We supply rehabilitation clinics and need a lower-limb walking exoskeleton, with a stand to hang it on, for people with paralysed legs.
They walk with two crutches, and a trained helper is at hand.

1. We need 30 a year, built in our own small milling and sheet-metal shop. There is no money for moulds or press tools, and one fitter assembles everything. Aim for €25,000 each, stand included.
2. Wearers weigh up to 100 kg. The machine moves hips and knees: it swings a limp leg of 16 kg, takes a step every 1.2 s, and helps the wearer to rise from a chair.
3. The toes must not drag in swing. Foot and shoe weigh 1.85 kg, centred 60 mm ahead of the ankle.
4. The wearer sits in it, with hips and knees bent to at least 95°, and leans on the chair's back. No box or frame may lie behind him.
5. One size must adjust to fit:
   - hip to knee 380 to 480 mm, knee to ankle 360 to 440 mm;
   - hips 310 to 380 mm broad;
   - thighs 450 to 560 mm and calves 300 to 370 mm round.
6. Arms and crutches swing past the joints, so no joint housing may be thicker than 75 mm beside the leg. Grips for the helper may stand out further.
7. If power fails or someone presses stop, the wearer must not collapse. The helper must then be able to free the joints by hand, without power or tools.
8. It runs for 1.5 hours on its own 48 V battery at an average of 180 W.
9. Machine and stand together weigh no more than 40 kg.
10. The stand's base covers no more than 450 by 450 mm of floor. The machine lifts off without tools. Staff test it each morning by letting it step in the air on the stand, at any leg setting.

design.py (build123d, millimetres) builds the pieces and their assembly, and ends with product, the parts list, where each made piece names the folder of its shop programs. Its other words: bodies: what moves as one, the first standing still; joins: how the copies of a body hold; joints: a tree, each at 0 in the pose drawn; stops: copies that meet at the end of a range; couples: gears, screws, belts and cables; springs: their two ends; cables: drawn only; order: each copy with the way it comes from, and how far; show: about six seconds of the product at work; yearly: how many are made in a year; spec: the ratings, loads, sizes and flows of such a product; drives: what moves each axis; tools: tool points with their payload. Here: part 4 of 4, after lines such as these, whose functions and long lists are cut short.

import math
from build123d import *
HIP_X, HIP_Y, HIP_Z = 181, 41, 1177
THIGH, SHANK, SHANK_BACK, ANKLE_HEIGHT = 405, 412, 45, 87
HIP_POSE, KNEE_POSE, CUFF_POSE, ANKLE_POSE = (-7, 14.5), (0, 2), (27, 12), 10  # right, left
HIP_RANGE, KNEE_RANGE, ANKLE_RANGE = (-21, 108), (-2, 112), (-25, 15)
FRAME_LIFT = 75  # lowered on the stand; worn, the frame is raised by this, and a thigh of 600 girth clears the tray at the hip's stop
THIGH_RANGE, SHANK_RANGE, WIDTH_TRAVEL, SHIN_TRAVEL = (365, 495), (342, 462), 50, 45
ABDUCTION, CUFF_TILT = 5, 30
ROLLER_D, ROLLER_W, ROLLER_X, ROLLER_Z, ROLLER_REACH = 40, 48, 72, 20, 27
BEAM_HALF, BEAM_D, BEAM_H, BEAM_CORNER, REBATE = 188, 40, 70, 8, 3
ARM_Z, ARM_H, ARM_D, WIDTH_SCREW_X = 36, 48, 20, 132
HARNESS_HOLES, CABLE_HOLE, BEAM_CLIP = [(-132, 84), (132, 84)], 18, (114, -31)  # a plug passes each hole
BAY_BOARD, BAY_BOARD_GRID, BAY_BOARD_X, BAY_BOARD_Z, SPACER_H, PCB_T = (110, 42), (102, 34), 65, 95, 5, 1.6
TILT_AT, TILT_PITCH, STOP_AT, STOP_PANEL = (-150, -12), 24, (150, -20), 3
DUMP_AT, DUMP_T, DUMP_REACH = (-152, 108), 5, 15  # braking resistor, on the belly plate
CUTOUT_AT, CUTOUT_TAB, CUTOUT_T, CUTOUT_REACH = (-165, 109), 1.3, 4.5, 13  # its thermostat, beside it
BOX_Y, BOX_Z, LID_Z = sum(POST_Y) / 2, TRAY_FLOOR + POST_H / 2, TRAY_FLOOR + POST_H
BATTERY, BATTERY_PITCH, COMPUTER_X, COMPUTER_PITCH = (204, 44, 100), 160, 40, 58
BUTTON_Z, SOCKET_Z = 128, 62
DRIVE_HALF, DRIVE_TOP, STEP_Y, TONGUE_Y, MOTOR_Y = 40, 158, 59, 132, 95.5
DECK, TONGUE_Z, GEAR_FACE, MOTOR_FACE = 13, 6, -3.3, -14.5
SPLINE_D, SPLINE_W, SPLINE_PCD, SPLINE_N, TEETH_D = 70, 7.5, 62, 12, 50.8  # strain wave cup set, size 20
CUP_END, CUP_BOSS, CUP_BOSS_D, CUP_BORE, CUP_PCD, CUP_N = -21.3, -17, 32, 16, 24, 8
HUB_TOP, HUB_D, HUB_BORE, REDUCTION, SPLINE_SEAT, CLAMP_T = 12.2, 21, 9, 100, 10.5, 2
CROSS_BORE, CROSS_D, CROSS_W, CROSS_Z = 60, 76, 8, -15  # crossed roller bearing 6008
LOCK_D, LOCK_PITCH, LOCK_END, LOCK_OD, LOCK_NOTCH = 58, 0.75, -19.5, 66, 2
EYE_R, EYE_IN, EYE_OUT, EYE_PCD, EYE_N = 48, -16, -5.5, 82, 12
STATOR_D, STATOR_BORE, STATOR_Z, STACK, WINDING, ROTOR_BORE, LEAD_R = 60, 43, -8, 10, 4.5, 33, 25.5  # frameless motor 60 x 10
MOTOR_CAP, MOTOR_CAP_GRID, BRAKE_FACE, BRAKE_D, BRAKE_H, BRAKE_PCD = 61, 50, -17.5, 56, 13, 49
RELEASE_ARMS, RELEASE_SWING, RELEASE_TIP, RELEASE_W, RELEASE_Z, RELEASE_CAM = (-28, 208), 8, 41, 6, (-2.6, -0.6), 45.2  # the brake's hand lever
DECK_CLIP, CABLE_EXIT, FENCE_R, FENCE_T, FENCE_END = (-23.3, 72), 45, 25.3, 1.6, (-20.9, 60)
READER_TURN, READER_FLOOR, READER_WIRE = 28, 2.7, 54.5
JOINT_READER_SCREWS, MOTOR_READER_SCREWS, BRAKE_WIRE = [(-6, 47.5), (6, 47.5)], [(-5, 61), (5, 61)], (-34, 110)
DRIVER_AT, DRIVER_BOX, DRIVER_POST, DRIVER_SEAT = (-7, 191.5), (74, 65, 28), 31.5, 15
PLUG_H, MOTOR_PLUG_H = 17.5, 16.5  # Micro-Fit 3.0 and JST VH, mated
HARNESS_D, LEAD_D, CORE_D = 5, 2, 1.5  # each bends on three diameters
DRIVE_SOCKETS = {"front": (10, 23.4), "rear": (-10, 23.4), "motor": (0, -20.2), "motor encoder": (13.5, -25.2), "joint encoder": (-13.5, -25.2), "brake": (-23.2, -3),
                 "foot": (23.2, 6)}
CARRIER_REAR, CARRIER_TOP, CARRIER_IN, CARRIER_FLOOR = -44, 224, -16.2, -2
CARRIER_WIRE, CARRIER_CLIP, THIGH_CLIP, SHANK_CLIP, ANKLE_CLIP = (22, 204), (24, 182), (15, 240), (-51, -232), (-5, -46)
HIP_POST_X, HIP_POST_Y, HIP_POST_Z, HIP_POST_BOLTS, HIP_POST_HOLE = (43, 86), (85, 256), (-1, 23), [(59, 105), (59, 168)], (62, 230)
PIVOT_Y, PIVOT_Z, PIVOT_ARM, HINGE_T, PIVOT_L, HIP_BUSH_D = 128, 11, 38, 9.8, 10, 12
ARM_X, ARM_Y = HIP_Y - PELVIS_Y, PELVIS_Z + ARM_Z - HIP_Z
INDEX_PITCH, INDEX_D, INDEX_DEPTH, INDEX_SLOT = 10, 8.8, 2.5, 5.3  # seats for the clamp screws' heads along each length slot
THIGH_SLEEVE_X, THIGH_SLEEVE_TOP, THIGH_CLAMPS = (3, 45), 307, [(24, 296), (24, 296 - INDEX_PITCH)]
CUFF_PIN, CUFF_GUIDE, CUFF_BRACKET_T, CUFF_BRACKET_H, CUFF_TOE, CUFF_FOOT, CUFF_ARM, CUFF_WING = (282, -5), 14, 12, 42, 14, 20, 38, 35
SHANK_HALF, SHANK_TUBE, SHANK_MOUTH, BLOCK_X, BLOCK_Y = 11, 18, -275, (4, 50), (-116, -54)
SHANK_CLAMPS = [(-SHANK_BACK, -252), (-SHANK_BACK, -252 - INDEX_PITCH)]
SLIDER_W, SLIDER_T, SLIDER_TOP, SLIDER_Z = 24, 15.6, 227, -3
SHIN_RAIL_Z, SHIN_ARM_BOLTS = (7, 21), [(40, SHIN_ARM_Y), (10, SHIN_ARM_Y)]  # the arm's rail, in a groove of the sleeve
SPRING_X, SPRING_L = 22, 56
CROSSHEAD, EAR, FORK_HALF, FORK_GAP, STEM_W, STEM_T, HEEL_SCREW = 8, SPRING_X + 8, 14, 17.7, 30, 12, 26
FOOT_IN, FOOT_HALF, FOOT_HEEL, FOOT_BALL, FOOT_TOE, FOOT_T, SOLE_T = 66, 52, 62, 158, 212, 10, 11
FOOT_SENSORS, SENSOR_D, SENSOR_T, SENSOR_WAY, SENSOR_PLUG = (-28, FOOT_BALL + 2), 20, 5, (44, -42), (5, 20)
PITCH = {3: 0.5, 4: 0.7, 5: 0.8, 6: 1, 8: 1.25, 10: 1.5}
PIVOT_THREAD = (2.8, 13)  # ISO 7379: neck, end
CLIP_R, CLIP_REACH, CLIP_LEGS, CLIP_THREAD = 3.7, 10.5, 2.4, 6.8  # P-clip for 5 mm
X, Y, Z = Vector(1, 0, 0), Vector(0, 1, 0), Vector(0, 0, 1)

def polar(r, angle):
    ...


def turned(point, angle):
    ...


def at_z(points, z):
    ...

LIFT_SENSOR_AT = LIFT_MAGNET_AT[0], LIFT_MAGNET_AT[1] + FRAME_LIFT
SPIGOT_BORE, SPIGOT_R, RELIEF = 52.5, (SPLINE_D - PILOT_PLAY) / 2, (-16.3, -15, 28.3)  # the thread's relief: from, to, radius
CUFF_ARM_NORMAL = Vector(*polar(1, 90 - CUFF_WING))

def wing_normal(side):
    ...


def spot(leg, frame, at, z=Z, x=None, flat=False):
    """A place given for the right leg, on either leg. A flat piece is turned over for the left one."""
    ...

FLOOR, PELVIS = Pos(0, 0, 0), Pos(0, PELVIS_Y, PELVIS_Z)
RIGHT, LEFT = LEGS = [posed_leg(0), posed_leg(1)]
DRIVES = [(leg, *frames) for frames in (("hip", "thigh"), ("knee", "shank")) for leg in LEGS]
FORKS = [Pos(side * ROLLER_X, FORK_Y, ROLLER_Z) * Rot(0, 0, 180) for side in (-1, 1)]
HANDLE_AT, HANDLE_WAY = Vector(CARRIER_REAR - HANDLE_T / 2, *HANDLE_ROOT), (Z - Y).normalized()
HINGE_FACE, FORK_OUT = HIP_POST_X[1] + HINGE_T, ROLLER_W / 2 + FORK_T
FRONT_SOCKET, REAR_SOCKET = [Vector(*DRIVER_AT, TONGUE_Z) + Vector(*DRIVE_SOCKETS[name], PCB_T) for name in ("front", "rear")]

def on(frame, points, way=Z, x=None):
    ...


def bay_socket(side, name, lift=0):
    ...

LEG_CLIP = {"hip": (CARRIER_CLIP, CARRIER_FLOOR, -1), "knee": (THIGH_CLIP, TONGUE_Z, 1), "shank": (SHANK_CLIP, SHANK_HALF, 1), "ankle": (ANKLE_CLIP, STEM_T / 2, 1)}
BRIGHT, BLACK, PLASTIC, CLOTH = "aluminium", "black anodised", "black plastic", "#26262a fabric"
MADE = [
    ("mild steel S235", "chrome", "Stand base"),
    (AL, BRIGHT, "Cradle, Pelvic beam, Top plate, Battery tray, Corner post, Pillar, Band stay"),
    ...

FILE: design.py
STANDARD = {  # ball bearings are sealed; screws in metal get a medium threadlocker, which also seals the output cap's holes, and the setting screws a nylon patch
    "ISO4762 M10x25": "Pole screw", "ISO4762 M8x65": "Axle screw", "ISO4762 M4x65": "Pillar screw", "ISO4762 M5x20": "Thigh clamp screw, Shank clamp screw", "ISO4762 M4x20": "Stop key screw",
    "ISO4762 M5x12": "Tray screw", "ISO4762 M6x35": "Width screw", "ISO4762 M8x25": "Arm bolt, Abduction screw", "ISO4762 M8x30": "Post bolt", "ISO4762 M6x45": "Handle screw",
    "ISO4762 M3x14": "Spline screw, Brake screw", "ISO4762 M3x12": "Cup screw", "ISO4762 M3x10": "Belt cover screw", "ISO4762 M4x6": "Front seat screw", "ISO4762 M5x8": "Rear seat screw",
    "ISO7380 M5x12": "Fork screw", "ISO7380 M3x8": "Tilt screw, Resistor screw, Band screw, Stay screw, Computer screw, Pulley screw, Board screw, Drive clip screw",
    "ISO7380 M3x10": "Bay screw, Motor reader screw, Motor cover screw, Thigh lid screw, Shank lid screw", "ISO7380 M3x12": "Face screw, Flank screw, Joint reader screw, Eye screw",
    "ISO7380 M5x30": "Handle bracket screw", "ISO7380 M5x20": "Pad bracket screw", "ISO7380 M3x20": "Driver cover screw, Idler screw", "ISO7380 M3x6": "Heel screw",
    "ISO7380 M6x30": "Shin arm bolt", "ISO7380 M4x12": "Lid screw", "ISO7380 M4x18": "Heel post screw, Waist screw", "ISO7380 M6x20": "Cuff bracket screw, Foot screw", "ISO7380 M3x5": "Thermostat screw",
    "ISO7380 M4x8": "Bay clip screw, Leg clip screw", "ISO7380 M6x25": "Knee link screw",
    "ISO10642 M8x35": "Base screw", "ISO10642 M4x30": "Collar screw", "ISO10642 M4x12": "Belly screw, Floor screw", "ISO10642 M5x14": "Tongue screw", "ISO10642 M3x10": "Motor cap screw, Shin screw",
    "ISO10642 M5x12": "Cuff screw", "ISO10642 M3x8": "Bearing plate screw", "ISO7040 M8": "Axle nut", "ISO7089 M6": "Width washer, Cuff washer, Shin arm washer", "ISO7089 M8": "Abduction washer, Post washer",
    "ISO2338 4x14": "Tongue dowel", "ISO2338 4x10": "Eye dowel", "ISO2338 10x50": "Cradle pin", "ISO2338 5x40": "Front guide", "ISO2338 8x24": "Rear guide",
    "RIVET 4x13": "Strap rivet, Flap rivet, Webbing rivet", "RIVET 4x10": "Cuff rivet",
    "BEARING 688": "Shaft bearing inner ring, Shaft bearing outer ring", "BEARING 686": "Pilot bearing inner ring, Pilot bearing outer ring", "ORING 54x1": "Grease seal",
}
BLACK_SCREWS = ("Face screw, Band screw, Post bolt, Post washer, Abduction screw, Axle screw, Handle bracket screw, Belt cover screw, Driver cover screw, Thigh lid screw, Shank lid screw, Knee link screw, Foot screw, "
                "Heel post screw, Leg clip screw, Strap rivet, Flap rivet, Webbing rivet, Cuff rivet, Cuff screw, Flank screw, Shin arm bolt, Shin arm washer, Cuff bracket screw, Cuff washer")
REDUCER = "strain wave reducer, cup component set 20 with Oldham coupling, 100 to 1, 40 N m"
MOTOR = "frameless torque motor 60 x 10, bore 33, 0.5 N m, 48 V"
CROSSED = "crossed roller bearing 60 x 76 x 8, sealed, 8.7 kN"
BRAKE = "slim spring-applied brake 1.1 N m, 56 x 13, with detented hand lever, opened at 48 V 20 W and held at 4 W"  # 141 N m at the joint, 1.7 times the drive's peak
STOP_BUTTON = "mushroom stop switch for a 16 mm hole, latching, 2 NC, 5 A"
UNITS = {  # what it is sold as, material, finish, grams
    "Circular spline": (REDUCER, "cast iron", "grey steel", 130), "Flexspline": (REDUCER, "alloy steel", "bright steel", 56), "Wave generator": (REDUCER, "bearing steel", "bright steel", 84),
    "Stator": (MOTOR, "laminated steel and copper", "copper", 140), "Rotor": (MOTOR, "steel ring with neodymium magnets", "nickel", 54),
    "Output bearing inner ring": (CROSSED, "bearing steel", "ground steel", 42), "Output bearing outer ring": (CROSSED, "bearing steel", "ground steel", 48),
    "Brake body": (BRAKE, "steel", "zinc steel", 185), "Brake disc": (BRAKE, "steel hub with linings", "black steel", 18), "Brake lever": (BRAKE, "steel", "black steel", 7),
    "Timing belt": ("timing belt GT3, 3 mm pitch, 9 wide, endless, 312 long, 104 teeth", "rubber", "black rubber", 7),  # glass cord, 180 N working pull
    "Idler bearing": ("sealed ball bearing 6700, 10 x 15 x 4", "bearing steel", "steel", 1.9),
    "Joint encoder ring": ("magnet ring 88 x 75 for an absolute encoder", "stainless steel", "black steel", 18),
    "Joint reader": ("absolute magnetic encoder reader, 18 bit, 3.3 V", "aluminium", BLACK, 5),
    "Motor encoder ring": ("magnet ring 33 x 12 for an absolute encoder", "stainless steel", "black steel", 8),
    "Motor reader": ("absolute magnetic encoder reader, 16 bit, SSI, 3.3 V", "aluminium", BLACK, 6),
    "Key": ("parallel key DIN6885 A 3 x 3 x 8, steel C45", "steel C45", "steel", 0.5), "Shim ring": ("shim ring 8 x 10.5 x 2.5", "steel", "steel", 0.7),
    "Pulley washer": ("large washer ISO 7093 M3", "steel", "zinc steel", 0.3), "Waist washer": ("large washer ISO 7093 M4", "steel", "zinc steel", 0.8),
    "Pilot wave washer": ("wave washer 10.6 x 12.8 x 0.15 for a 686 bearing, 1 high, 10 N", "spring steel", "steel", 0.05),
    "Rotor wave washer": ("wave washer 13 x 15.8 x 0.15 for a 688 bearing, 1 high, 15 N", "spring steel", "steel", 0.08),
    "Harness plug": ("latching plug and header, Micro-Fit 3.0, 8 ways, 7 A a contact", "pa6", PLASTIC, 2),
    "End plug": ("latching plug and header, Micro-Fit 3.0, 8 ways, with a 120 ohm CAN terminator", "pa6", PLASTIC, 2),
    "Braking resistor": ("power resistor 22 ohm, TO-247, insulated back, 150 W for 10 s", "ceramic in epoxy", PLASTIC, 4),
    "Thermostat": ("bimetal thermostat, TO-220, opens at 50 C, gold contacts, 0.5 A", "plastic on a copper tab", PLASTIC, 2),
    "Height sensor": ("Hall switch 5 x 15, 3.3 V, with lead", "pa6", PLASTIC, 0.6), "Height magnet": ("neodymium magnet 5 x 3", "neodymium", "nickel", 0.45),
    "Stop pin": ("hardened dowel pin 6 m6 x 24, steel, ISO 8734", "hardened steel, 60 HRC", "ground steel", 5.3),
    "Ankle stop pin": ("hardened dowel pin 8 m6 x 28, steel, ISO 8734", "hardened steel, 60 HRC", "ground steel", 11),
    "Friction shim": ("diamond-coated friction shim 32 x 16.2 x 0.2, 8 holes on 24", "spring steel", "nickel", 0.8),  # the cup's eight screws hold 240 N m with it
    "Thermal pad": ("self-adhesive thermal gap pad 34 x 14 x 2.5, soft, insulating", "rubber", "grey rubber", 3),
    "Battery": ("lithium-ion battery pack 13S2P 48 V 6 Ah 281 Wh, 30 A, with protection board, thermistor, sockets and pull strap", "cells in a plastic case", "blue plastic", 1500),
    "Computer": ("single-board computer 65 x 30 with radio, on standoffs, 5 V 2 W", "FR4", "green", 16),
    "Tilt sensor": ("inertial tilt sensor, 5 V", "aluminium", BLACK, 12), "Force sensor": ("button load cell 20 x 5, 2000 N, amplified, 3.3 V", "stainless steel", "stainless steel", 11),
    "Sensor plug": ("round in-line plug and socket 5 x 20, 4 ways, keyed", "pa6", PLASTIC, 0.8),
    "Stop button": (STOP_BUTTON, "pa6", "red plastic", 16), "Stop button nut": (STOP_BUTTON, "pa6", "grey plastic", 1.5),
    "Power button": ("on-off button for a 12 mm hole, latching, 2 A", "pa6", PLASTIC, 4), "Charge socket": ("charging socket for a 12 mm hole, 60 V 3 A", "pa6", PLASTIC, 4),
    "Panel nut": ("plastic back nut M12 x 0.75", "pa6", PLASTIC, 0.3), "Light pipe": ("press-in light pipe 3 x 46.5, ribbed", "PC", "clear", 0.4),
    "Band grommet": ("rubber grommet for an 18 mm hole, 18 x 14, 1.5 mm panel", "rubber", "black rubber", 1.2),
    "Harness grommet": ("push-in rubber grommet 14 x 18 x 6, ribbed", "rubber", "black rubber", 1.5),
    **dict.fromkeys(("Bay clip", "Leg clip"), ("nylon P-clip 5 mm, 10 wide, M4, black", "pa6", PLASTIC, 0.6)), "Drive clip": ("nylon P-clip 5 mm, 8 wide, M3, black", "pa6", PLASTIC, 0.4),
    "Board spacer": ("nylon spacer 6 x 3.2 x 5", "pa6", "white plastic", 0.1), "Flap washer": ("nylon washer 12 x 4.3 x 2", "pa6", PLASTIC, 0.2),
    "Hip pivot": ("shoulder screw 10 x 10, M8, ISO 7379, 12.9", "alloy steel 12.9", "blackened steel", 20.4), "Hip bush": ("wrapped plain bush 10 x 12 x 8", "steel lined with PTFE", "steel", 2),
    "Ankle bush": ("flanged composite bush 8 x 10 x 7.5, flange 15", "steel lined with PTFE", "steel", 2.3),
    "Waist buckle": ("belt buckle for 50 mm webbing", "acetal", PLASTIC, 30), "Calf buckle": ("heavy cam buckle for 38 mm webbing, 1100 N", "acetal", PLASTIC, 12),
    "Instep buckle": ("cam buckle for 25 mm webbing", "acetal", PLASTIC, 5), "Toe buckle": ("cam buckle for 38 mm webbing", "acetal", PLASTIC, 7),
}
PIECES = {name: {"folder": name.lower().replace(" ", "_"), "material": material, "finish": finish} for material, finish, names in MADE for name in names.split(", ")}
PIECES |= {name: {"bought": size} for size, names in STANDARD.items() for name in names.split(", ")}
PIECES |= {name: dict(zip(("bought", "material", "finish", "grams"), unit)) for name, unit in UNITS.items()}
for name in BLACK_SCREWS.split(", "):
    PIECES[name]["finish"] = "blackened steel"
for name, male, d, pitch, z0, z1 in (("Bearing spigot", True, LOCK_D, LOCK_PITCH, LOCK_END, RELIEF[0]), ("Lock ring", False, LOCK_D, LOCK_PITCH, LOCK_END, CROSS_Z),
                                     ("Hip pivot", True, 8, PITCH[8], -PIVOT_THREAD[0], -PIVOT_THREAD[1]), ("Stop button", True, 16, 1, -9.5, -0.5), ("Stop button nut", False, 16, 1, 0, 4),
                                     ("Power button", True, 12, 0.75, -9, -0.5), ("Charge socket", True, 12, 0.75, -9, -0.5), ("Panel nut", False, 12, 0.75, 0, 2.5)):
    PIECES[name]["threads"] = [{"male": male, "d": d, "pitch": pitch, "from": [0, 0, z0], "to": [0, 0, z1]}]
for name, m, span, deep in (("Battery", 4, BATTERY_PITCH, 10), ("Computer", 3, COMPUTER_PITCH, 7.4)):
    PIECES[name]["threads"] = [{"male": False, "d": m, "pitch": PITCH[m], "from": [x, 0, 0], "to": [x, 0, deep]} for x in (-span / 2, span / 2)]
for name in ("Timing belt", "Band grommet", "Pilot wave washer", "Rotor wave washer"):
    PIECES[name]["flexible"] = True

# copies in one drive, one leg or one roller, where there are several
EACH = {"Tongue screw": 4, "Tongue dowel": 2, "Spline screw": SPLINE_N, "Grease seal": 2, "Eye screw": EYE_N, "Cup screw": CUP_N, "Joint reader screw": 2, "Shaft bearing inner ring": 3,
        "Shaft bearing outer ring": 3, "Motor cap screw": 4, "Brake screw": 3, "Pulley washer": 2, "Pulley screw": 2, "Motor reader screw": 2, "Belt cover screw": 4, "Motor cover screw": 2,
        "Stop key screw": 2, "Eye dowel": 2, "Bearing plate screw": 3, "Idler bearing": 2, "Post washer": 2, "Calf bar": 2, "Flap washer": 2, "Waist bar": 2,
        "Board screw": 4, "Driver cover screw": 2, "Arm bolt": 2, "Post bolt": 2, "Handle bracket screw": 2, "Thigh lid screw": 8, "Thigh clamp screw": 2,
        "Cuff bracket screw": 3, "Cuff screw": 4, "Cuff washer": 3, "Cuff rivet": 4, "Knee link screw": 2, "Shank lid screw": 6, "Shank clamp screw": 2, "Shin arm washer": 2, "Shin arm bolt": 2,
        "Pad bracket screw": 2, "Shin screw": 4, "Foot screw": 3, "Force sensor": 2, "Sensor anvil": 2, "Flank screw": 2, "Heel screw": 2, "Fork screw": 2,
        "Collar screw": 3, "Cradle pin": 2, "Belly screw": 8, "Waist washer": 4, "Waist screw": 4, "Pillar": 3, "Pillar screw": 3, "Board spacer": 8, "Bay screw": 8, "Panel nut": 2,
        "Strap rivet": 4, "Flap rivet": 2, "Webbing rivet": 2, "Heel post screw": 2, "Leg clip": 4, "Leg clip screw": 4, "Bay clip": 2, "Bay clip screw": 2, "Harness grommet": 2, "Band grommet": 2,
        "Band stay": 2, "Stay screw": 2, "Band screw": 2, "Tilt screw": 2, "Tray screw": 4, "Corner post": 4, "Floor screw": 6, "Face screw": 2, "Computer screw": 2, "Lid screw": 4}
BODIES, JOINS, JOINTS, STOPS, COUPLES, DRIVEN, SPRINGS, CABLES, ORDER = {"frame": ["Stand base-1"]}, [], [], [], [], [], [], [], []


def of(k, names):
    """The copies in set k of the pieces named; "Name 2" is the second in the set, and a name in lower case has a hand."""
    found = []
    for name in names.split(", "):
        if name[0] == "@" or "-" in name:
            found.append(name)
        elif name[0].islower():
            found.append(f"{LEGS[k % 2]['name'].title()} {name}-1")
        elif name[-1].isdigit():
            found.append(f"{name[:-2]}-{k * EACH[name[:-2]] + int(name[-1])}")
        else:
            found += [f"{name}-{k * EACH.get(name, 1) + i + 1}" for i in range(EACH.get(name, 1))]
    return found


def point(place):
    return [round(v, 4) for v in place.position]


def heading(place):
    return [round(v, 7) for v in Plane(place).z_dir]


def steps(k, toward, *rows):
    """Steps of assembly from rows (pieces, side that they come from, travel); the first of a group has no way."""
    return [{"put": of(k, row)} if isinstance(row, str) else {"put": of(k, row[0]), "from": toward(row[1]), "travel": row[2]} for row in rows]


def aside(name, rows):
    return [{"group": name, "steps": rows}]


def threaded(k, name):
    """A strap whose end is fed through its buckle."""
    return [{"put": of(k, name), "in_place": "threaded"}]


def join(k, how, *pairs):
    JOINS.extend([a, of(k, second)[0], how] for first, second in pairs for a in of(k, first))


def joint(name, kind, on_body, moves, place, span=None, pose=0, stop=(), **more):
    JOINTS.append({"name": name, "type": kind, "on": on_body, "moves": moves, "at": point(place), "axis": heading(place), **more})
    if span:
        JOINTS[-1]["range"] = [end - pose for end in span]
        STOPS.extend({"joint": name, "at": end - pose, "between": pair} for end, pair in zip(span, stop))


def cable(d, *runs):
    """A cable through runs of (body, places)."""
    spots = [(body, place.position) for body, places in runs for place in places]
    legs = [(b - a).normalized() for (_, a), (_, b) in zip(spots, spots[1:])]
    ways = [(a + b).normalized() for a, b in zip(legs[:1] + legs, legs + legs[-1:])]
    CABLES.append({"d": d, "finish": "black rubber", "through": [[body, [round(v, 2) for v in p], [round(v, 3) for v in way]] for (body, p), way in zip(spots, ways)]})

def bow(start, ahead, toward, r, angle=90):
    """The points of a cable's bend."""
    return [Vector(start) + ahead * polar(r, a)[1] + toward * (r - polar(r, a)[0]) for a in range(0, angle + 1, 30)]


def meander(rear, front, top, z, r, turns):
    """Slack that lies flat on a link in half circles, the first at the rear."""
    return [p for i in range(turns) for p in bow(((rear, front)[i % 2], top - 2 * r * i, z), X * (-1, 1)[i % 2], -Y, r, 180)]


def clipped(at, z, side):
    """Down through a cable clip."""
    return [(at[0], at[1] + y, z + side * CLIP_R) for y in (7, 0, -7)]


def on_board(leg, x, y, z=TONGUE_Z + PCB_T):
    return Vector(leg["hand"] * DRIVER_AT[0] + x, DRIVER_AT[1] + y, z)


def drive_lead(leg, name):
    """The way of a lead from the cover's mouth down into its socket."""
    (x, y), r = DRIVE_SOCKETS[name], 3 * LEAD_D
    return [on_board(leg, math.copysign(8, x), -41, 19.5), *bow(on_board(leg, x, y - r, 20), Y, -Z, r), on_board(leg, x, y)]


def unscrewed(k, name, body, screws, places, m, engaged, lift):
    """Screws that are backed off by lift before a setting can move; gives the joint values at which it is free."""
    free = {}
    for i, (copy, place) in enumerate(zip(of(k, screws), places), 1):
        BODIES[f"{name} {i}"], free[f"{name} {i}"] = [copy], 360 * lift / PITCH[m]
        joint(f"{name} {i}", "screw", body, f"{name} {i}", place, (0, 360 * engaged / PITCH[m]), pitch=PITCH[m], comes_out=True)
    return free


def describe_frame():
    for k, fork in enumerate(FORKS):
        BODIES[f"roller {k + 1}"] = of(k, "Roller")
        joint(f"roller {k + 1}", "hinge", "frame", f"roller {k + 1}", on(fork, [(0, ROLLER_REACH, 0)], X)[0])
    join(0, "glue", ("Belly pad", "Belly plate"))  # self-adhesive hook and loop, so that it peels off the screws
    join(0, "glue", ("Front panel, Switch panel", "Corner post 1"), ("Rear panel, Switch panel", "Corner post 2"),
         ("Front panel, Side panel", "Corner post 3"), ("Rear panel, Side panel", "Corner post 4"))
    join(0, "press", ("Harness grommet", "Belly plate"), ("Band grommet", "Band"), ("Light pipe", "Top plate"), ("Cradle pin", "Cradle"))
    join(0, "rests", ("Pelvic beam", "Cradle"), ("Pelvic beam", "Cradle pin 1"), ("Pelvic beam", "Cradle pin 2"))
    join(0, "sew", ("Waist strap", "Waist buckle"))
    outlets = "Harness plug-7, Harness plug-8"
    join(0, "solder", (outlets, "Power board"))
    ORDER.extend(steps(0, list, "Stand base", ("Pole collar", Z, 20), ("Collar screw", -Z, 35)))
    for k in (1, 0):
        ORDER.extend(aside(f"roller {k + 1}", steps(k, list, "Roller", ("Roller sleeve", X, 55)))
                     + steps(k, list, ("Roller fork", -Y, 20), ("Fork screw", -Y, 50), (f"@roller {k + 1}", -Y, 50), ("Axle screw", -X, 70), ("Axle nut", X, 15)))
    ORDER.extend(
        steps(0, list, ("Pole", Z, 45), ("Base screw", -Z, 40), ("Cradle", Z, 30), ("Pole screw", Z, 40), ("Cradle pin", Z, 20), ("Pelvic beam", Z, 50),
              ("Tilt sensor, Bay clip", Z, 20), ("Tilt screw, Bay clip screw", Z, 20), ("Battery tray", -Y, 80), ("Tray screw", Y, 50))
        + aside("boards", steps(0, list, "Belly plate", ("Harness grommet", Y, 10), ("Board spacer", -Y, 10), ("Power board, Main board", -Y, 20), ("Bay screw", -Y, 20),
                                (outlets, -Y, 20), ("Braking resistor, Thermostat", -Y, 10), ("Resistor screw, Thermostat screw", -Y, 15), ("Band stay", -Y, 10), ("Stay screw", Y, 15)))
        + aside("top", steps(0, list, "Top plate", ("Stop button", Z, 40), ("Stop button nut", -Z, 35), ("Light pipe", Z, 55)))
        + aside("lid", steps(0, list, "Box lid", ("Computer", -Z, 20), ("Computer screw", Z, 15)))
        + aside("switch wall", steps(0, list, "Switch panel", ("Power button, Charge socket", -X, 25), ("Panel nut", X, 20)))
        + aside("band", steps(0, list, "Band", ("Band grommet", -Y, 10)))
        + steps(0, list, ("@boards", Y, 50), ("Belly screw", Y, 20), ("@band", Z, 70), ("Band screw", -Y, 15), ("Pillar", Z, 60), ("@top", Z, 70), ("Pillar screw", Z, 70),
                ("Corner post", Z, 50), ("Face screw", -Y, 20), ("Flank screw 1", -X, 20), ("Flank screw 2", X, 20), ("@switch wall", Z, 160), ("Front panel, Rear panel, Side panel", Z, 160),
                ("Battery", Z, 160), ("Floor screw", -Z, 20), ("@lid", Z, 20), ("Lid screw", Z, 20), ("Belly pad", Y, 30)))
    inside = lambda *points: ("frame", on(PELVIS, points))
    for x in (-3.6, 3.6):
        pole = bay_socket(-1, "battery") + Z * x
        cable(3.5, inside(*bow((pole.X + x, -93, 104), Z, Y, 11, 120), (pole.X + x, -63, 107), (pole.X + x, -48, 106), pole - Y * 20, pole))  # battery to power board, plugged at both ends
    cable(3, inside((-106, BOX_Y, BUTTON_Z), (-92, BOX_Y, 123), (-86, BOX_Y, 104)))  # power button to the pack's protection board
    cable(2, inside((-108, BOX_Y, SOCKET_Z), (-105, BOX_Y, SOCKET_Z + 6), (-106, -68, 100), (-100, -66, 112), (-92, -66, 104)))  # charging socket to the pack
    cable(3, inside((60, BOX_Y, 146), (60, -84, 136), (60, -92, 122), (60, -78, 111), (60, -55, 107), (60, -36, 107), bay_socket(1, "computer")))  # computer to main board
    cable(3, inside(bay_socket(-1, "link"), (-13, -20, 95), (0, -25, 95), (13, -20, 95), bay_socket(1, "link")))  # power board to main board
    cable(3, inside((*STOP_AT, 97), (149, -23, 88), (138, -33, 88), (110, -33, 94), (0, -33, 94), (-22, -27, 83), bay_socket(-1, "stop", 9), bay_socket(-1, "stop")))  # stop button, both contacts
    cable(3, inside((DUMP_AT[0] + DUMP_REACH, -DUMP_T / 2, DUMP_AT[1]), (-131, -7, 108), (-128, -18, 106), (-122, -26, 101), bay_socket(-1, "dump", 11), bay_socket(-1, "dump")))  # braking resistor
    cable(CORE_D, inside(*bow((CUTOUT_AT[0] - CUTOUT_REACH, -CUTOUT_T / 2, CUTOUT_AT[1]), -X, Vector(0, *polar(1, 246)), 5, 180), (-165, -7, 101), (-150, -13, 107), (-128, -19, 111),
                         *bow(bay_socket(-1, "cut-out", 14) - X * 5, X, Y, 5), bay_socket(-1, "cut-out")))  # thermostat
    cable(2.5, inside((*TILT_AT, 79), (-149, -16, 92), (-138, -28, 106), (-110, -31, 114), (-60, -31, 114), (0, -31, 114), (28, -24, 110), bay_socket(1, "tilt")))  # tilt sensor to main board


def describe_drive(k):
    """Bodies, joints and leads of one drive, and its steps up to the closed covers."""
    leg, case, _ = DRIVES[k]
    name, side, hip = f"{leg['name']} {case}", leg["name"], case == "hip"
    fixed, moving, link, carrier = (f"{side} hip unit", f"{side} upper thigh", "thigh bar", "hip carrier") if hip else (f"{side} lower thigh", f"{side} shank", "knee link", "thigh sleeve")
    plugs = "Harness plug, " + (f"Harness plug-{k + 5}" if hip else f"End plug-{k - 1}")
    BODIES[fixed] += of(k, "Drive housing, Tongue screw, Tongue dowel, Stop pin, Circular spline, Spline screw, Grease seal, Bearing spigot, Lock ring, Output bearing inner ring, Joint reader, "
                           "Joint reader screw, Shaft bearing outer ring, Stator, Motor cap, Motor cap screw, Brake body, Brake screw, Timing belt, Idler bush, Idler bearing, "
                           "Idler screw, Motor reader, Motor reader screw, Belt cover, Belt cover screw, Motor cover, Motor cover screw, Thermal pad, Drive board, Board screw, Driver cover, "
                           f"Driver cover screw, Drive clip, Drive clip screw, Rotor wave washer, Stop key, Stop key screw, Bearing plate, Bearing plate screw, {plugs}")
    BODIES[moving] += of(k, f"{link}, Flexspline, Friction shim, Output bearing outer ring, Output cap, Eye screw, Eye dowel, Clamp ring, Cup screw, Joint encoder ring, Pilot bearing outer ring, Pilot wave washer")
    BODIES[f"{name} input"] = of(k, "Input shaft, Wave generator, Key, Shim ring, Pilot bearing inner ring, Shaft bearing inner ring 1, Reducer pulley, Pulley washer 1, Pulley screw 1")
    BODIES[f"{name} rotor"] = of(k, "Rotor shaft, Rotor, Shaft bearing inner ring 2, Shaft bearing inner ring 3, Brake disc, Motor pulley, Motor encoder ring, Pulley washer 2, Pulley screw 2")
    BODIES[f"{name} brake lever"] = of(k, "Brake lever")
    flexion = Z * (leg["hand"] if hip else -leg["hand"])
    worn = {"after": {f"{side} knee": 90, f"{side} frame height": FRAME_LIFT}} if hip else {}  # the bent knee gives ample room over the stand, which a straight leg clears too
    axis, motor_axis = on(leg[case], [(0, 0, CROSS_Z + CROSS_W / 2), (0, MOTOR_Y, 0)], flexion)
    joint(name, "hinge", fixed, moving, axis, HIP_RANGE if hip else KNEE_RANGE, (HIP_POSE if hip else KNEE_POSE)[k % 2], [of(k, f"{link}, Stop key")] * 2, **worn)
    joint(f"{name} brake release", "hinge", fixed, f"{name} brake lever", on(leg[case], [(0, MOTOR_Y, BRAKE_FACE + sum(RELEASE_Z) / 2)])[0], (-RELEASE_SWING, RELEASE_SWING), 0,
          [of(k, "Brake lever, Brake body")] * 2, holds_by=of(k, "Brake lever, Brake body"))
    joint(f"{name} input", "hinge", fixed, f"{name} input", axis)
    joint(f"{name} rotor", "hinge", fixed, f"{name} rotor", motor_axis)
    COUPLES.append({"follows": f"{name} input", "drive": name, "ratio": -REDUCTION, "between": of(k, "Wave generator, Flexspline"), "unit": True})
    COUPLES.append({"follows": f"{name} rotor", "drive": f"{name} input", "between": of(k, "Motor pulley, Reducer pulley"), "belt": of(k, "Timing belt")[0]})
    DRIVEN.append({"joint": name, "by": of(k, "Stator, Rotor"), "rated": 40, "peak": 82, "speed": 180, "brake": True})  # 0.5 N m x 128.6 x 70%, limited by the reducer
    join(k, "press", ("Stop pin, Shaft bearing outer ring 1, Shaft bearing outer ring 2", "Drive housing"), ("Tongue dowel", carrier), ("Eye dowel", link),
         ("Pilot bearing inner ring", "Input shaft"), ("Shaft bearing inner ring 3", "Rotor shaft"), ("Idler bearing", "Idler bush"))
    join(k, "glue", ("Stator", "Drive housing"), ("Rotor", "Rotor shaft"), ("Joint encoder ring", link), ("Motor encoder ring", "Motor pulley"), ("Thermal pad", carrier))
    join(k, "solder", (plugs, "Drive board"))

    inside = lambda *points: (fixed, on(leg[case], points))
    for i in (-1, 0, 1):
        r, (x, y) = 3 * CORE_D, polar(LEAD_R, 90 - 12 * i)
        pin = on_board(leg, *DRIVE_SOCKETS["motor"]) + X * 4 * i
        over_plug = pin + Vector(0, -2 * r, MOTOR_PLUG_H + 1)
        cable(CORE_D, inside(*bow((x, MOTOR_Y + y, 16), Z, Y, r), *bow(over_plug - (Y + Z) * r, Y, Z, r, 60), *bow(over_plug, Z, Y, r, 180), pin))  # motor phase
    cable(LEAD_D, inside((20, 75, 25.8), (24.2, 76.8, 25), (26, 81, 24), (25, 98, 20), (18, 126, 19), *drive_lead(leg, "motor encoder")))  # motor encoder
    wire = turned((0, READER_WIRE), READER_TURN)
    cable(LEAD_D, inside((*turned((0, 51.5), READER_TURN), -1), (*wire, 4), (wire[0] - 2.4, wire[1], 12), (-28.5, 53, 20), (-25, 72, 22), (-22, 110, 22), (-14, 134, 22), *drive_lead(leg, "joint encoder")))  # joint encoder
    cable(LEAD_D, inside((-26, 106, -19), (-31.5, 108.5, -18.5), (*BRAKE_WIRE, -13), (*BRAKE_WIRE, 0), (*BRAKE_WIRE, 12), (-30, 113, 20), (-22, 122, 22), *drive_lead(leg, "brake")))  # brake

    toward = lambda way: heading(on(leg[case], [(0, 0, 0)], way)[0])
    rings = lambda i: f"Shaft bearing inner ring {i}, Shaft bearing outer ring {i}"
    return (
        aside(f"{name} input", steps(k, toward, "Input shaft", ("Key", Y, 8), ("Wave generator", Z, 30), ("Shim ring", Z, 15), ("Pilot bearing inner ring, Pilot bearing outer ring", -Z, 15)))
        + aside(f"{name} rotor", steps(k, toward, "Rotor shaft", ("Rotor", -Z, 35), (rings(3), -Z, 20)))
        + aside(f"{name} output", steps(
            k, toward, link, ("Output bearing inner ring, Output bearing outer ring", -Z, 15), ("Joint encoder ring", Z, 10), ("Bearing spigot", Z, 25), ("Lock ring", -Z, 10), ("Eye dowel", -Z, 15),
            ("Output cap", -Z, 15), ("Eye screw", -Z, 20), ("Pilot wave washer", Z, 30), ("Friction shim", Z, 30), ("Flexspline", Z, 30), ("Clamp ring", Z, 30), ("Cup screw", Z, 40),
            ("Grease seal 1", Z, 15), ("Circular spline", Z, 15), (f"@{name} input", Z, 35)))
        + aside(f"{name} drive", steps(
            k, toward, "Drive housing", (rings(1), -Z, 40), ("Bearing plate", -Z, 35), ("Bearing plate screw", Z, 15), (rings(2), -Z, 35), ("Joint reader", -Z, 20), ("Joint reader screw", -Z, 25),
            ("Stator", -Z, 35), (f"@{name} rotor", -Z, 45), ("Rotor wave washer", -Z, 20), ("Motor cap", -Z, 20), ("Motor cap screw", -Z, 20), ("Brake body, Brake disc, Brake lever", -Z, 15),
            ("Brake screw", -Z, 20), ("Grease seal 2", -Z, 30), (f"@{name} output", -Z, 60), ("Stop key", X * flexion.Z, 60), ("Stop pin", Z, 30), ("Stop key screw, Spline screw", Z, 25),
            ("Motor cover", -Z, 20), ("Motor cover screw", -Z, 25), ("Motor pulley", Z, 15), ("Timing belt", Z, 15), ("Reducer pulley", Z, 15), ("Motor encoder ring", Z, 10),
            ("Pulley washer", Z, 10), ("Pulley screw", Z, 15), ("Idler bush", Z, 15), ("Idler bearing 1", Z, 15), ("Idler bearing 2", Z, 15), ("Idler screw", Z, 25),
            ("Motor reader, Drive clip", Z, 20), ("Motor reader screw, Drive clip screw", Z, 20)))
        + steps(k, toward, ("Tongue dowel", Z, 15), (f"@{name} drive", Z, 70), ("Tongue screw", Z, 25), ("Thermal pad", Z, 15), ("Drive board", Z, 20), ("Board screw", Z, 20),
                (plugs, Z, 20), ("Belt cover", Z, 20), ("Belt cover screw", Z, 25), ("Driver cover", Z, 25), ("Driver cover screw", Z, 30)))


def describe_leg(k):
    leg = LEGS[k]
    side, hand = leg["name"], leg["hand"]
    arm, post, unit, upper, lower, cuff, shank, pad, slider, foot = [
        f"{side} {b}" for b in ("pelvic arm", "hip post", "hip unit", "upper thigh", "lower thigh", "cuff", "shank", "shin pad", "lower shank", "foot")]
    bushes = f"Ankle bush-{k + 1}", f"Ankle bush-{k + 3}"
    raised = {f"{side} knee": 90}  # for ample room over the stand, which a straight leg clears too: the leg's settings are free in any pose
    spread = {f"{side} width": WIDTH_TRAVEL}  # likewise, only to clear the pole
    BODIES[arm] = of(k, "Pelvic arm, Hinge plate, Arm bolt, Hip bush")
    BODIES[post] = of(k, "hip post, Post bolt, Post washer, Height magnet, Hip pivot, Abduction washer, Abduction screw")
    BODIES[unit] = of(k, "hip carrier, Height sensor, Handle bracket, Handle bracket screw, Handle, Handle screw, Leg clip 1, Leg clip screw 1")
    BODIES[upper] = []
    BODIES[lower] = of(k, "thigh sleeve, Thigh lid, Thigh lid screw, Cuff washer, Cuff bracket screw, Leg clip 2, Leg clip screw 2")
    BODIES[cuff] = of(k, "Cuff bracket, Thigh shell, Thigh cuff, Thigh strap, Cuff screw, Cuff rivet")
    BODIES[shank] = of(k, "shank sleeve, Knee link screw, Shank lid, Shank lid screw, Shin arm washer, Shin arm bolt, Leg clip 3, Leg clip screw 3")
    BODIES[pad] = of(k, "Shin arm, Pad bracket, Pad bracket screw, Shin shell, Shin screw, Shin pad, Calf strap, Calf flap, Calf webbing, Strap rivet, Flap rivet, Webbing rivet, Calf buckle, "
                        "Strap binding, Flap washer, Calf bar")
    BODIES[slider] = of(k, "Shank slider, Ankle stop pin, Front guide, Rear guide, Front spring, Rear spring") + list(bushes)
    BODIES[foot] = of(k, "Ankle bracket, Ankle pin, Front seat screw, Rear seat screw, Foot plate, Foot screw, sole, Force sensor, Sensor anvil, Sensor plug, Heel post, Heel post screw, "
                         "Heel band, Heel screw, Instep strap, Toe strap, Instep buckle, Toe buckle, Leg clip 4, Leg clip screw 4")

    joint(f"{side} width", "slide", "frame", arm, spot(leg, "hip", (ARM_X + ARM_D / 2, ARM_Y, WIDTH_SCREW_X - HIP_X)), (0, WIDTH_TRAVEL), 0,
          [of(k, "Pelvic arm, Width screw")] * 2, holds_by=of(k, "Pelvic arm, Width washer"))
    joint(f"{side} abduction", "hinge", arm, post, spot(leg, "hip", (HINGE_FACE - HINGE_T / 2, PIVOT_Y, PIVOT_Z), X * -hand), (-ABDUCTION, ABDUCTION), 0,
          [of(k, "Abduction screw, Hinge plate")] * 2, holds_by=of(k, "Abduction washer, Hinge plate"), after=spread)
    joint(f"{side} frame height", "slide", post, unit, spot(leg, "hip", (*HIP_POST_BOLTS[1], HIP_POST_Z[0]), -Y), (0, FRAME_LIFT), 0,
          [of(k, f"Post bolt {i}, hip carrier") for i in (1, 2)], holds_by=of(k, "Post washer 2, hip carrier"), after=raised)
    hip_steps = describe_drive(k)
    unclamped = unscrewed(k, f"{side} thigh clamp", lower, "Thigh clamp screw", [spot(leg, "knee", p, -Z) for p in at_z(THIGH_CLAMPS, 0)], 5, 9, INDEX_DEPTH)
    joint(f"{side} thigh length", "slide", upper, lower, spot(leg, "knee", (*THIGH_CLAMPS[1], -9), -Y), THIGH_RANGE, THIGH,
          [of(k, f"Thigh clamp screw {i}, thigh bar") for i in (1, 2)], holds_by=of(k, "Thigh clamp screw 1, thigh bar"), after=raised | unclamped)
    joint(f"{side} cuff tilt", "hinge", lower, cuff, spot(leg, "cuff", (0, CUFF_BRACKET_T / 2, 0), Y * -hand), (-CUFF_TILT, CUFF_TILT), CUFF_POSE[k],
          [of(k, "Cuff bracket screw 2, Cuff bracket")] * 2, holds_by=of(k, "Cuff washer 2, Cuff bracket"), after=spread)
    knee_steps = describe_drive(k + 2)
    joint(f"{side} shin reach", "slide", shank, pad, spot(leg, "shank", (*SHIN_ARM_BOLTS[1], SHANK_HALF), X), (0, SHIN_TRAVEL), 0,
          [of(k, f"Shin arm, Shin arm bolt {i}") for i in (1, 2)], holds_by=of(k, "Shin arm, Shin arm washer 1"))
    unclamped = unscrewed(k, f"{side} shank clamp", shank, "Shank clamp screw", [spot(leg, "shank", p, -Z) for p in at_z(SHANK_CLAMPS, 6)], 5, 7, INDEX_DEPTH)
    joint(f"{side} shank length", "slide", shank, slider, spot(leg, "shank", (*SHANK_CLAMPS[0], SLIDER_Z), -Y), SHANK_RANGE, SHANK,
          [of(k, f"Shank slider, Shank clamp screw {i}") for i in (2, 1)], holds_by=of(k, "Shank clamp screw 1, Shank slider"), after=raised | unclamped)
    joint(f"{side} ankle", "hinge", slider, foot, spot(leg, "ankle", (0, 0, 0), Z * hand), ANKLE_RANGE, ANKLE_POSE, [of(k, "Ankle stop pin, Ankle bracket")] * 2, after=raised)
    for spring, x in (("Front spring", SPRING_X), ("Rear spring", -SPRING_X)):
        SPRINGS.append({"copy": of(k, spring)[0], "from": [slider, point(spot(leg, "ankle", (x, SPRING_L, 0)))], "to": [foot, point(spot(leg, "ankle", (x, 0, 0)))]})
    join(k, "press", ("Hip bush", "Hinge plate"), (", ".join(("Front guide", "Rear guide", "Ankle stop pin", *bushes)), "Shank slider"), ("Ankle pin", "Ankle bracket"))
    join(k, "glue", ("sole, Force sensor, Instep strap, Toe strap", "Foot plate"), ("Sensor anvil", "sole"), ("Thigh strap, Thigh cuff", "Thigh shell"),
         ("Height magnet", "hip post"), ("Height sensor", "hip carrier"))
    join(k, "clamp", ("Sensor plug", "Leg clip 4"))
    join(k, "glue", ("Shin pad", "Shin shell"))  # self-adhesive hook and loop
    join(k, "sew", ("Calf buckle, Strap binding", "Calf strap"), ("Instep buckle", "Instep strap"), ("Toe buckle", "Toe strap"))

    run = lambda body, frame, *points: (body, [spot(leg, frame, p) for p in points])

    def through(body, frame, exit_side):
        """Under the belt cover, round the fence and out of its notch."""
        way_out = [(29.2, 215), (29.2, 250), (29.8, 282), (34, 302), (42, 266 + CABLE_EXIT)] if exit_side > 0 else [(33, 212), (42, 271 - CABLE_EXIT)]
        lower_run = [(-24.9, 54), (-26.7, 28), *[polar(*p) for p in ((29, 182), *way_out)]]
        return body, on(leg[frame], [(-22, 118, DECK + CLIP_R)] + clipped(DECK_CLIP, DECK, 1) + at_z(lower_run, DECK + CLIP_R))

    # the harness's jacket ends over each plug, and its thin cores turn down into it
    (hole_x, hole_z), clip_x, r, lift = HARNESS_HOLES[k], -hand * BEAM_CLIP[0], 3 * HARNESS_D, PLUG_H + HARNESS_D / 2
    start = [(x, BEAM_CLIP[1], BEAM_H + CLIP_R) for x in ([] if k == 0 else [-52, -40, 80]) + [clip_x + hand * 6, clip_x, clip_x - hand * 5]]
    cable(HARNESS_D, ("frame", on(PELVIS, [bay_socket(-1, side, lift), *start, (hole_x + hand * 2.4, -26.6, 74.5), (hole_x - hand * 2, -16, 77.5), (hole_x - hand * 2, -3, hole_z - 2),
                                           (hole_x - hand, 10, hole_z - 2), (0.98 * hole_x, 26, 62)])),
          run(unit, "hip", (79, 125, -50), (66, 103, -48), (47, 102, -44), (31, 124, -37), (22.5, 152, -22), (22.3, 163, -10.5), (23.7, 170, -6.5), *clipped(*LEG_CLIP["hip"])[:0:-1], *bow((CARRIER_CLIP[0], 191, CARRIER_FLOOR - CLIP_R), Y, Z, r),
              *bow((CARRIER_CLIP[0], 191 + r, FRONT_SOCKET.Z + lift - r), Z, Vector(*polar(1, 157)), r), FRONT_SOCKET + Z * lift))  # power board to hip, with a loop for width and height
    sensor, socket = (*LIFT_SENSOR_AT, CARRIER_IN), on_board(leg, *DRIVE_SOCKETS["foot"])
    cable(CORE_D, run(unit, "hip", *bow(sensor, -Z, -X, 5), (32, 212, -21), (26.5, 210, -15), (26, 209.5, 0), (26, 209.5, 18), (22, 203, 24)),
          (unit, on(leg["hip"], [socket + Vector(4 * hand, 1, 15), socket + Z * 9, socket])))  # height sensor
    cable(HARNESS_D, run(unit, "hip", REAR_SOCKET + Z * lift, REAR_SOCKET + Z * lift - Y * 8), (unit, on(leg["hip"], [on_board(leg, -11, -20, 22), on_board(leg, -10, -36, 19)])), through(unit, "hip", hand),
          run(lower, "knee", *bow((THIGH_CLIP[0] + (7, -9)[k], 351, 13.5), X, Y, r, (90, 60)[k])[::-1], *meander(THIGH_CLIP[0] - r, THIGH_CLIP[0] + 3, 352, 11, r, 3),
              *bow((THIGH_CLIP[0] - r, 352 - 6 * r, 10.5), X, -Y, r, 60)[1:], *clipped(*LEG_CLIP["knee"])[:2], *bow(clipped(*LEG_CLIP["knee"])[2], -Y, Z, r, 60),
              (THIGH_CLIP[0], 214, 23.5), *bow((THIGH_CLIP[0], 203, REAR_SOCKET.Z + lift), -Y, -X, (THIGH_CLIP[0] - REAR_SOCKET.X) / 2, 180), REAR_SOCKET + Z * lift))  # hip to knee
    r, (plug_top, plug_foot) = 3 * LEAD_D, [(ANKLE_CLIP[0], ANKLE_CLIP[1] + end * SENSOR_PLUG[1] / 2, STEM_T / 2 + CLIP_R) for end in (1, -1)]
    cable(LEAD_D, (lower, on(leg["knee"], [*drive_lead(leg, "foot")[::-1], (-2, 139, 17.5), (-15, 132, 17)])), through(lower, "knee", -hand),
          run(shank, "shank", (-44, -50, 16), (-52, -80, 14), (-52, -118, 12.5), (-44, -130, 12.5), (-40, -139, 12.5), *meander(-48, -39, -146, 12.5, r, 6)[:-3], (-47, -219, 14),
              *clipped(*LEG_CLIP["shank"]), (-46, -262, 14), (-39, -281, 13)),
          run(slider, "ankle", *meander(-2, 2, 120, FORK_HALF + 2, r, 7), (4, 30, FORK_HALF + 2), (0, 0, FORK_HALF + 2)),
          run(foot, "ankle", (-4, -18, FORK_HALF + 2), plug_top))  # knee to ankle, with slack for the bent knee and the longest shank
    (way_x, way_y), (heel, ball), over = SENSOR_WAY, FOOT_SENSORS, FOOT_T + 5
    for groove in ([(14, -3, -way_y - 1), (6, -3, 8 - heel)], [(26, -3, -way_y - 2), (16, -3, 26), (6, -3, 12), (0, -3.5, -2), (0, -3.5, -20), (0, -3.5, SENSOR_D / 2 - ball)]):
        cable(CORE_D, run(foot, "ankle", plug_foot), run(foot, "foot", (72, over + 2, 18), (71, over, 30), (71, over, 43), (65, over, 49), (54, over, 44), *bow((way_x + 4.5, over, -way_y), -X, -Y, 4.5),
                                                         *bow((way_x, 1.5, -way_y), -Y, -X, 4.5), *groove))  # plug to load cell

    hip, knee, cuff_way, shank_way, shin, ankle, sole = [
        lambda way, frame=frame: heading(spot(leg, frame, (0, 0, 0), way)) for frame in ("hip", "knee", "cuff", "shank", "shin", "ankle", "foot")]
    ORDER.extend(
        aside(arm, steps(k, hip, "Hinge plate", ("Hip bush", X, 15), ("hip post", -X, 20), ("Hip pivot", X, 30), ("Abduction washer", X, 10), ("Abduction screw", X, 30), ("Pelvic arm", X, 20),
                         ("Arm bolt", -X, 30), ("Height magnet", -Z, 10), ("hip carrier", -Z, 30), ("Height sensor, Post washer", -Z, 20), ("Post bolt", -Z, 45), ("Handle bracket", -X, 15),
                         ("Handle bracket screw", -X, 25), ("Handle", HANDLE_WAY, 15), ("Handle screw", HANDLE_WAY, 90), ("Leg clip 1", -Z, 20), ("Leg clip screw 1", -Z, 25)))
        + steps(k, hip, (f"@{arm}", Z, 200), ("Width washer", -X, 15), ("Width screw", -X, 40))
        + hip_steps
        + steps(k, knee, ("thigh sleeve", Z, 30), ("Thigh lid", -Z, 10), ("Thigh lid screw", -Z, 15), ("Thigh clamp screw", -Z, 30))
        + knee_steps
        + aside(pad, steps(k, shank_way, "Pad bracket", ("Shin shell", -X, 20), ("Shin screw", -X, 25), ("Shin pad", -X, 25), ("Calf flap", Y, 150), ("Calf strap", Y, 150))
                + steps(k, shin, ("Calf buckle", X, 10), ("Strap binding", wing_normal(-1), 5), ("Flap washer", wing_normal(1), 10)) + threaded(k, "Calf webbing")
                + steps(k, shin, ("Calf bar", Z, 130), ("Strap rivet", wing_normal(-1), 20), ("Flap rivet, Webbing rivet", wing_normal(1), 20))
                + steps(k, shank_way, ("Shin arm", X, 20), ("Pad bracket screw", X, 25)))
        + steps(k, shank_way, ("shank sleeve", Z, 20), ("Knee link screw", -Z, 30), ("Shank slider", -Z, 30), ("Shank lid", -Z, 10), ("Shank lid screw", -Z, 15),
                ("Shank clamp screw", -Z, 30), (f"@{pad}", X, 110), ("Shin arm washer", Z, 10), ("Shin arm bolt", Z, 35))
        + aside(f"{side} instep", steps(k, sole, "Instep buckle") + threaded(k, "Instep strap")) + aside(f"{side} toe", steps(k, sole, "Toe buckle") + threaded(k, "Toe strap"))
        + aside(foot, steps(k, sole, "Foot plate", (f"@{side} instep", -Z, 200), (f"@{side} toe", -Z, 120), ("Force sensor", -Y, 10), ("Sensor anvil", -Y, 10), ("sole", -Y, 15),
                            ("Ankle bracket, Heel post", Y, 40), ("Foot screw, Heel post screw", -Y, 20), ("Heel band", Z, 70), ("Heel screw 1", -X, 10), ("Heel screw 2", X, 10))
                + steps(k, ankle, ("Front seat screw, Rear seat screw", Y, 60)))
        + steps(k, ankle, (bushes[0], Z, 10), (bushes[1], -Z, 10), ("Front guide, Rear guide", -Y, 12), ("Front spring, Rear spring", -Y, 35))
        + [{"put": [f"@{foot}"], "path": [[round(run * v, 3) for v in ankle(way)] for way, run in ((-Y, 20), (X, 80))]}]
        + steps(k, ankle, ("Ankle pin, Ankle stop pin", Z, 30), ("Leg clip 2, Leg clip 3, Leg clip 4", Z, 10), ("Leg clip screw 2, Leg clip screw 3, Leg clip screw 4", Z, 15), ("Sensor plug", Y, 16)))
    return (aside(cuff, steps(k, cuff_way, "Thigh shell", ("Thigh cuff", -Y, 30), ("Cuff rivet", -Y, 20), ("Thigh strap", Y, 15), ("Cuff bracket", Z, 70), ("Cuff screw", CUFF_ARM_NORMAL, 20)))
            + steps(k, knee, (f"@{cuff}", X, 30), ("Cuff washer", X, 10), ("Cuff bracket screw", X, 20)))


describe_frame()
for cuff_steps in [describe_leg(0), describe_leg(1)]:
    ORDER.extend(cuff_steps)
ORDER.extend(steps(0, list, ("Waist strap", Z, 90), ("Waist buckle", Y, 10)) + threaded(0, "Waist tongue") + steps(0, list, ("Waist bar", Z, 60), ("Waist washer", Y, 8), ("Waist screw", Y, 22)))


def stance(right_hip, right_knee, left_hip, left_knee, seconds, ankles=(0, 0)):
    return {"move": {"right hip": right_hip - HIP_POSE[0], "right knee": right_knee - KNEE_POSE[0], "left hip": left_hip - HIP_POSE[1], "left knee": left_knee - KNEE_POSE[1],
                     "right ankle": ankles[0], "left ankle": ankles[1]}, "seconds": seconds}


product = {
    "name": "Lower-limb walking exoskeleton on its stand",
    "yearly": 30,
    "pieces": PIECES,
    "bodies": BODIES,
    "joins": JOINS,
    "joints": JOINTS,
    "stops": STOPS,
    "couples": COUPLES,
    "springs": SPRINGS,
    "drives": DRIVEN,
    "tools": [{"on": of(k, "Foot plate")[0], "at": point(spot(leg, "foot", (0, FOOT_T, -40))), "payload_kg": 6.1} for k, leg in enumerate(LEGS)],
    # 48 V pack, 30 A: protection board, switched by the power button -> two 2.5 mm2 cores, XT60 -> 25 A fuse on the power board.
    # 48 V bridges, 20 A peak: fuse -> relay -> a 10 A fuse for each leg -> harness -> hip board -> knee board. Each drive limits what it draws to 5 A: 82 N m up to 70 degrees a second.
    # 48 V run line, 0.7 A: fuse -> 2 A fuse -> stop button -> the supervisor's switch, with a slow edge and a clamp -> harness -> brakes. The button also precharges the bridges.
    # Harness, 5 mm: four ETFE cores of 20 AWG (1.3 across, two a pole), and three of 26 AWG for the run line and the CAN pair. The end plug on each knee board terminates the bus.
    # 5 V logic, 2 A: converter on the power board -> relay coil, braking chopper, main board, computer and tilt sensor.
    # 12 V gates, 0.1 A, and 3.3 V logic and sensors, 0.2 A: a 100 V converter on each drive board, fed from the bridges' supply and switched on by the run line.
    # Each motor (5.5 A, 10 A at 82 N m): three half bridges of its drive board, three ETFE cores of 18 AWG.
    # Each brake (0.4 A to open, one after the other, then pulsed down): run line and low-side switch of its drive board, with a 33 V clamp to close it fast; 2 mm lead.
    # At each start every motor pulls against its closed brake, which finds a hand lever left open.
    # Both encoders of a drive are absolute, so the rotor's angle is known before the brake opens, and a jumped belt shows as a difference: serial inputs of that board, 2 mm leads.
    # Force sensors: 1.5 mm leads to the plug at the ankle, 2 mm lead to the knee board. Tilt sensor and computer: serial ports of the main board.
    # Height sensors: 1.5 mm lead to the hip board. Unless both read a raised frame, the controller keeps the hips under 88 degrees.
    # Braking resistor: the power board's chopper switches it across the bridges above 58 V, when the pack takes nothing back; 1.25 A slow fuse, 3 mm lead. The main board watches the switch.
    # Thermostat beside that resistor, 1.5 mm lead: at 50 C it stops the drives as the supervisor does.
    # Stop button, 3 mm lead: one contact opens the run line; the other lies in series with the supervisor's enable and the thermostat.
    # Any of the three opens the run line, so the brakes close whatever a drive's controller does. The motors hold meanwhile; the relay drops after 0.28 s, and the gates' supply after 0.5 s.
    # The main board reads the button, and holds its enable off until a new start.
    "cables": CABLES,
    "order": ORDER,
    "show": [{"move": {"right width": 35, "left width": 35, "right shin reach": 43, "left shin reach": 43}, "seconds": 0.4},
             stance(20, 60, 0, 4, 0.6, (0, -8)), stance(28, 4, -14, 8, 0.6, (-14, 4)), stance(0, 4, 20, 60, 0.6, (-8, 0)), stance(-14, 8, 28, 4, 0.6, (4, -14)),
             stance(62, 90, -6, 4, 1, (0, -8)), stance(-6, 4, 62, 90, 1.2, (-8, 0)), stance(HIP_POSE[0], KNEE_POSE[0], HIP_POSE[1], KNEE_POSE[1], 1),
             {"move": {"right width": 0, "left width": 0, "right shin reach": 0, "left shin reach": 0}, "seconds": 0.4}],
    "spec": {"grams": 40000,
             "volts": 48, "watts": 180, "run_hours": 1.5},
}
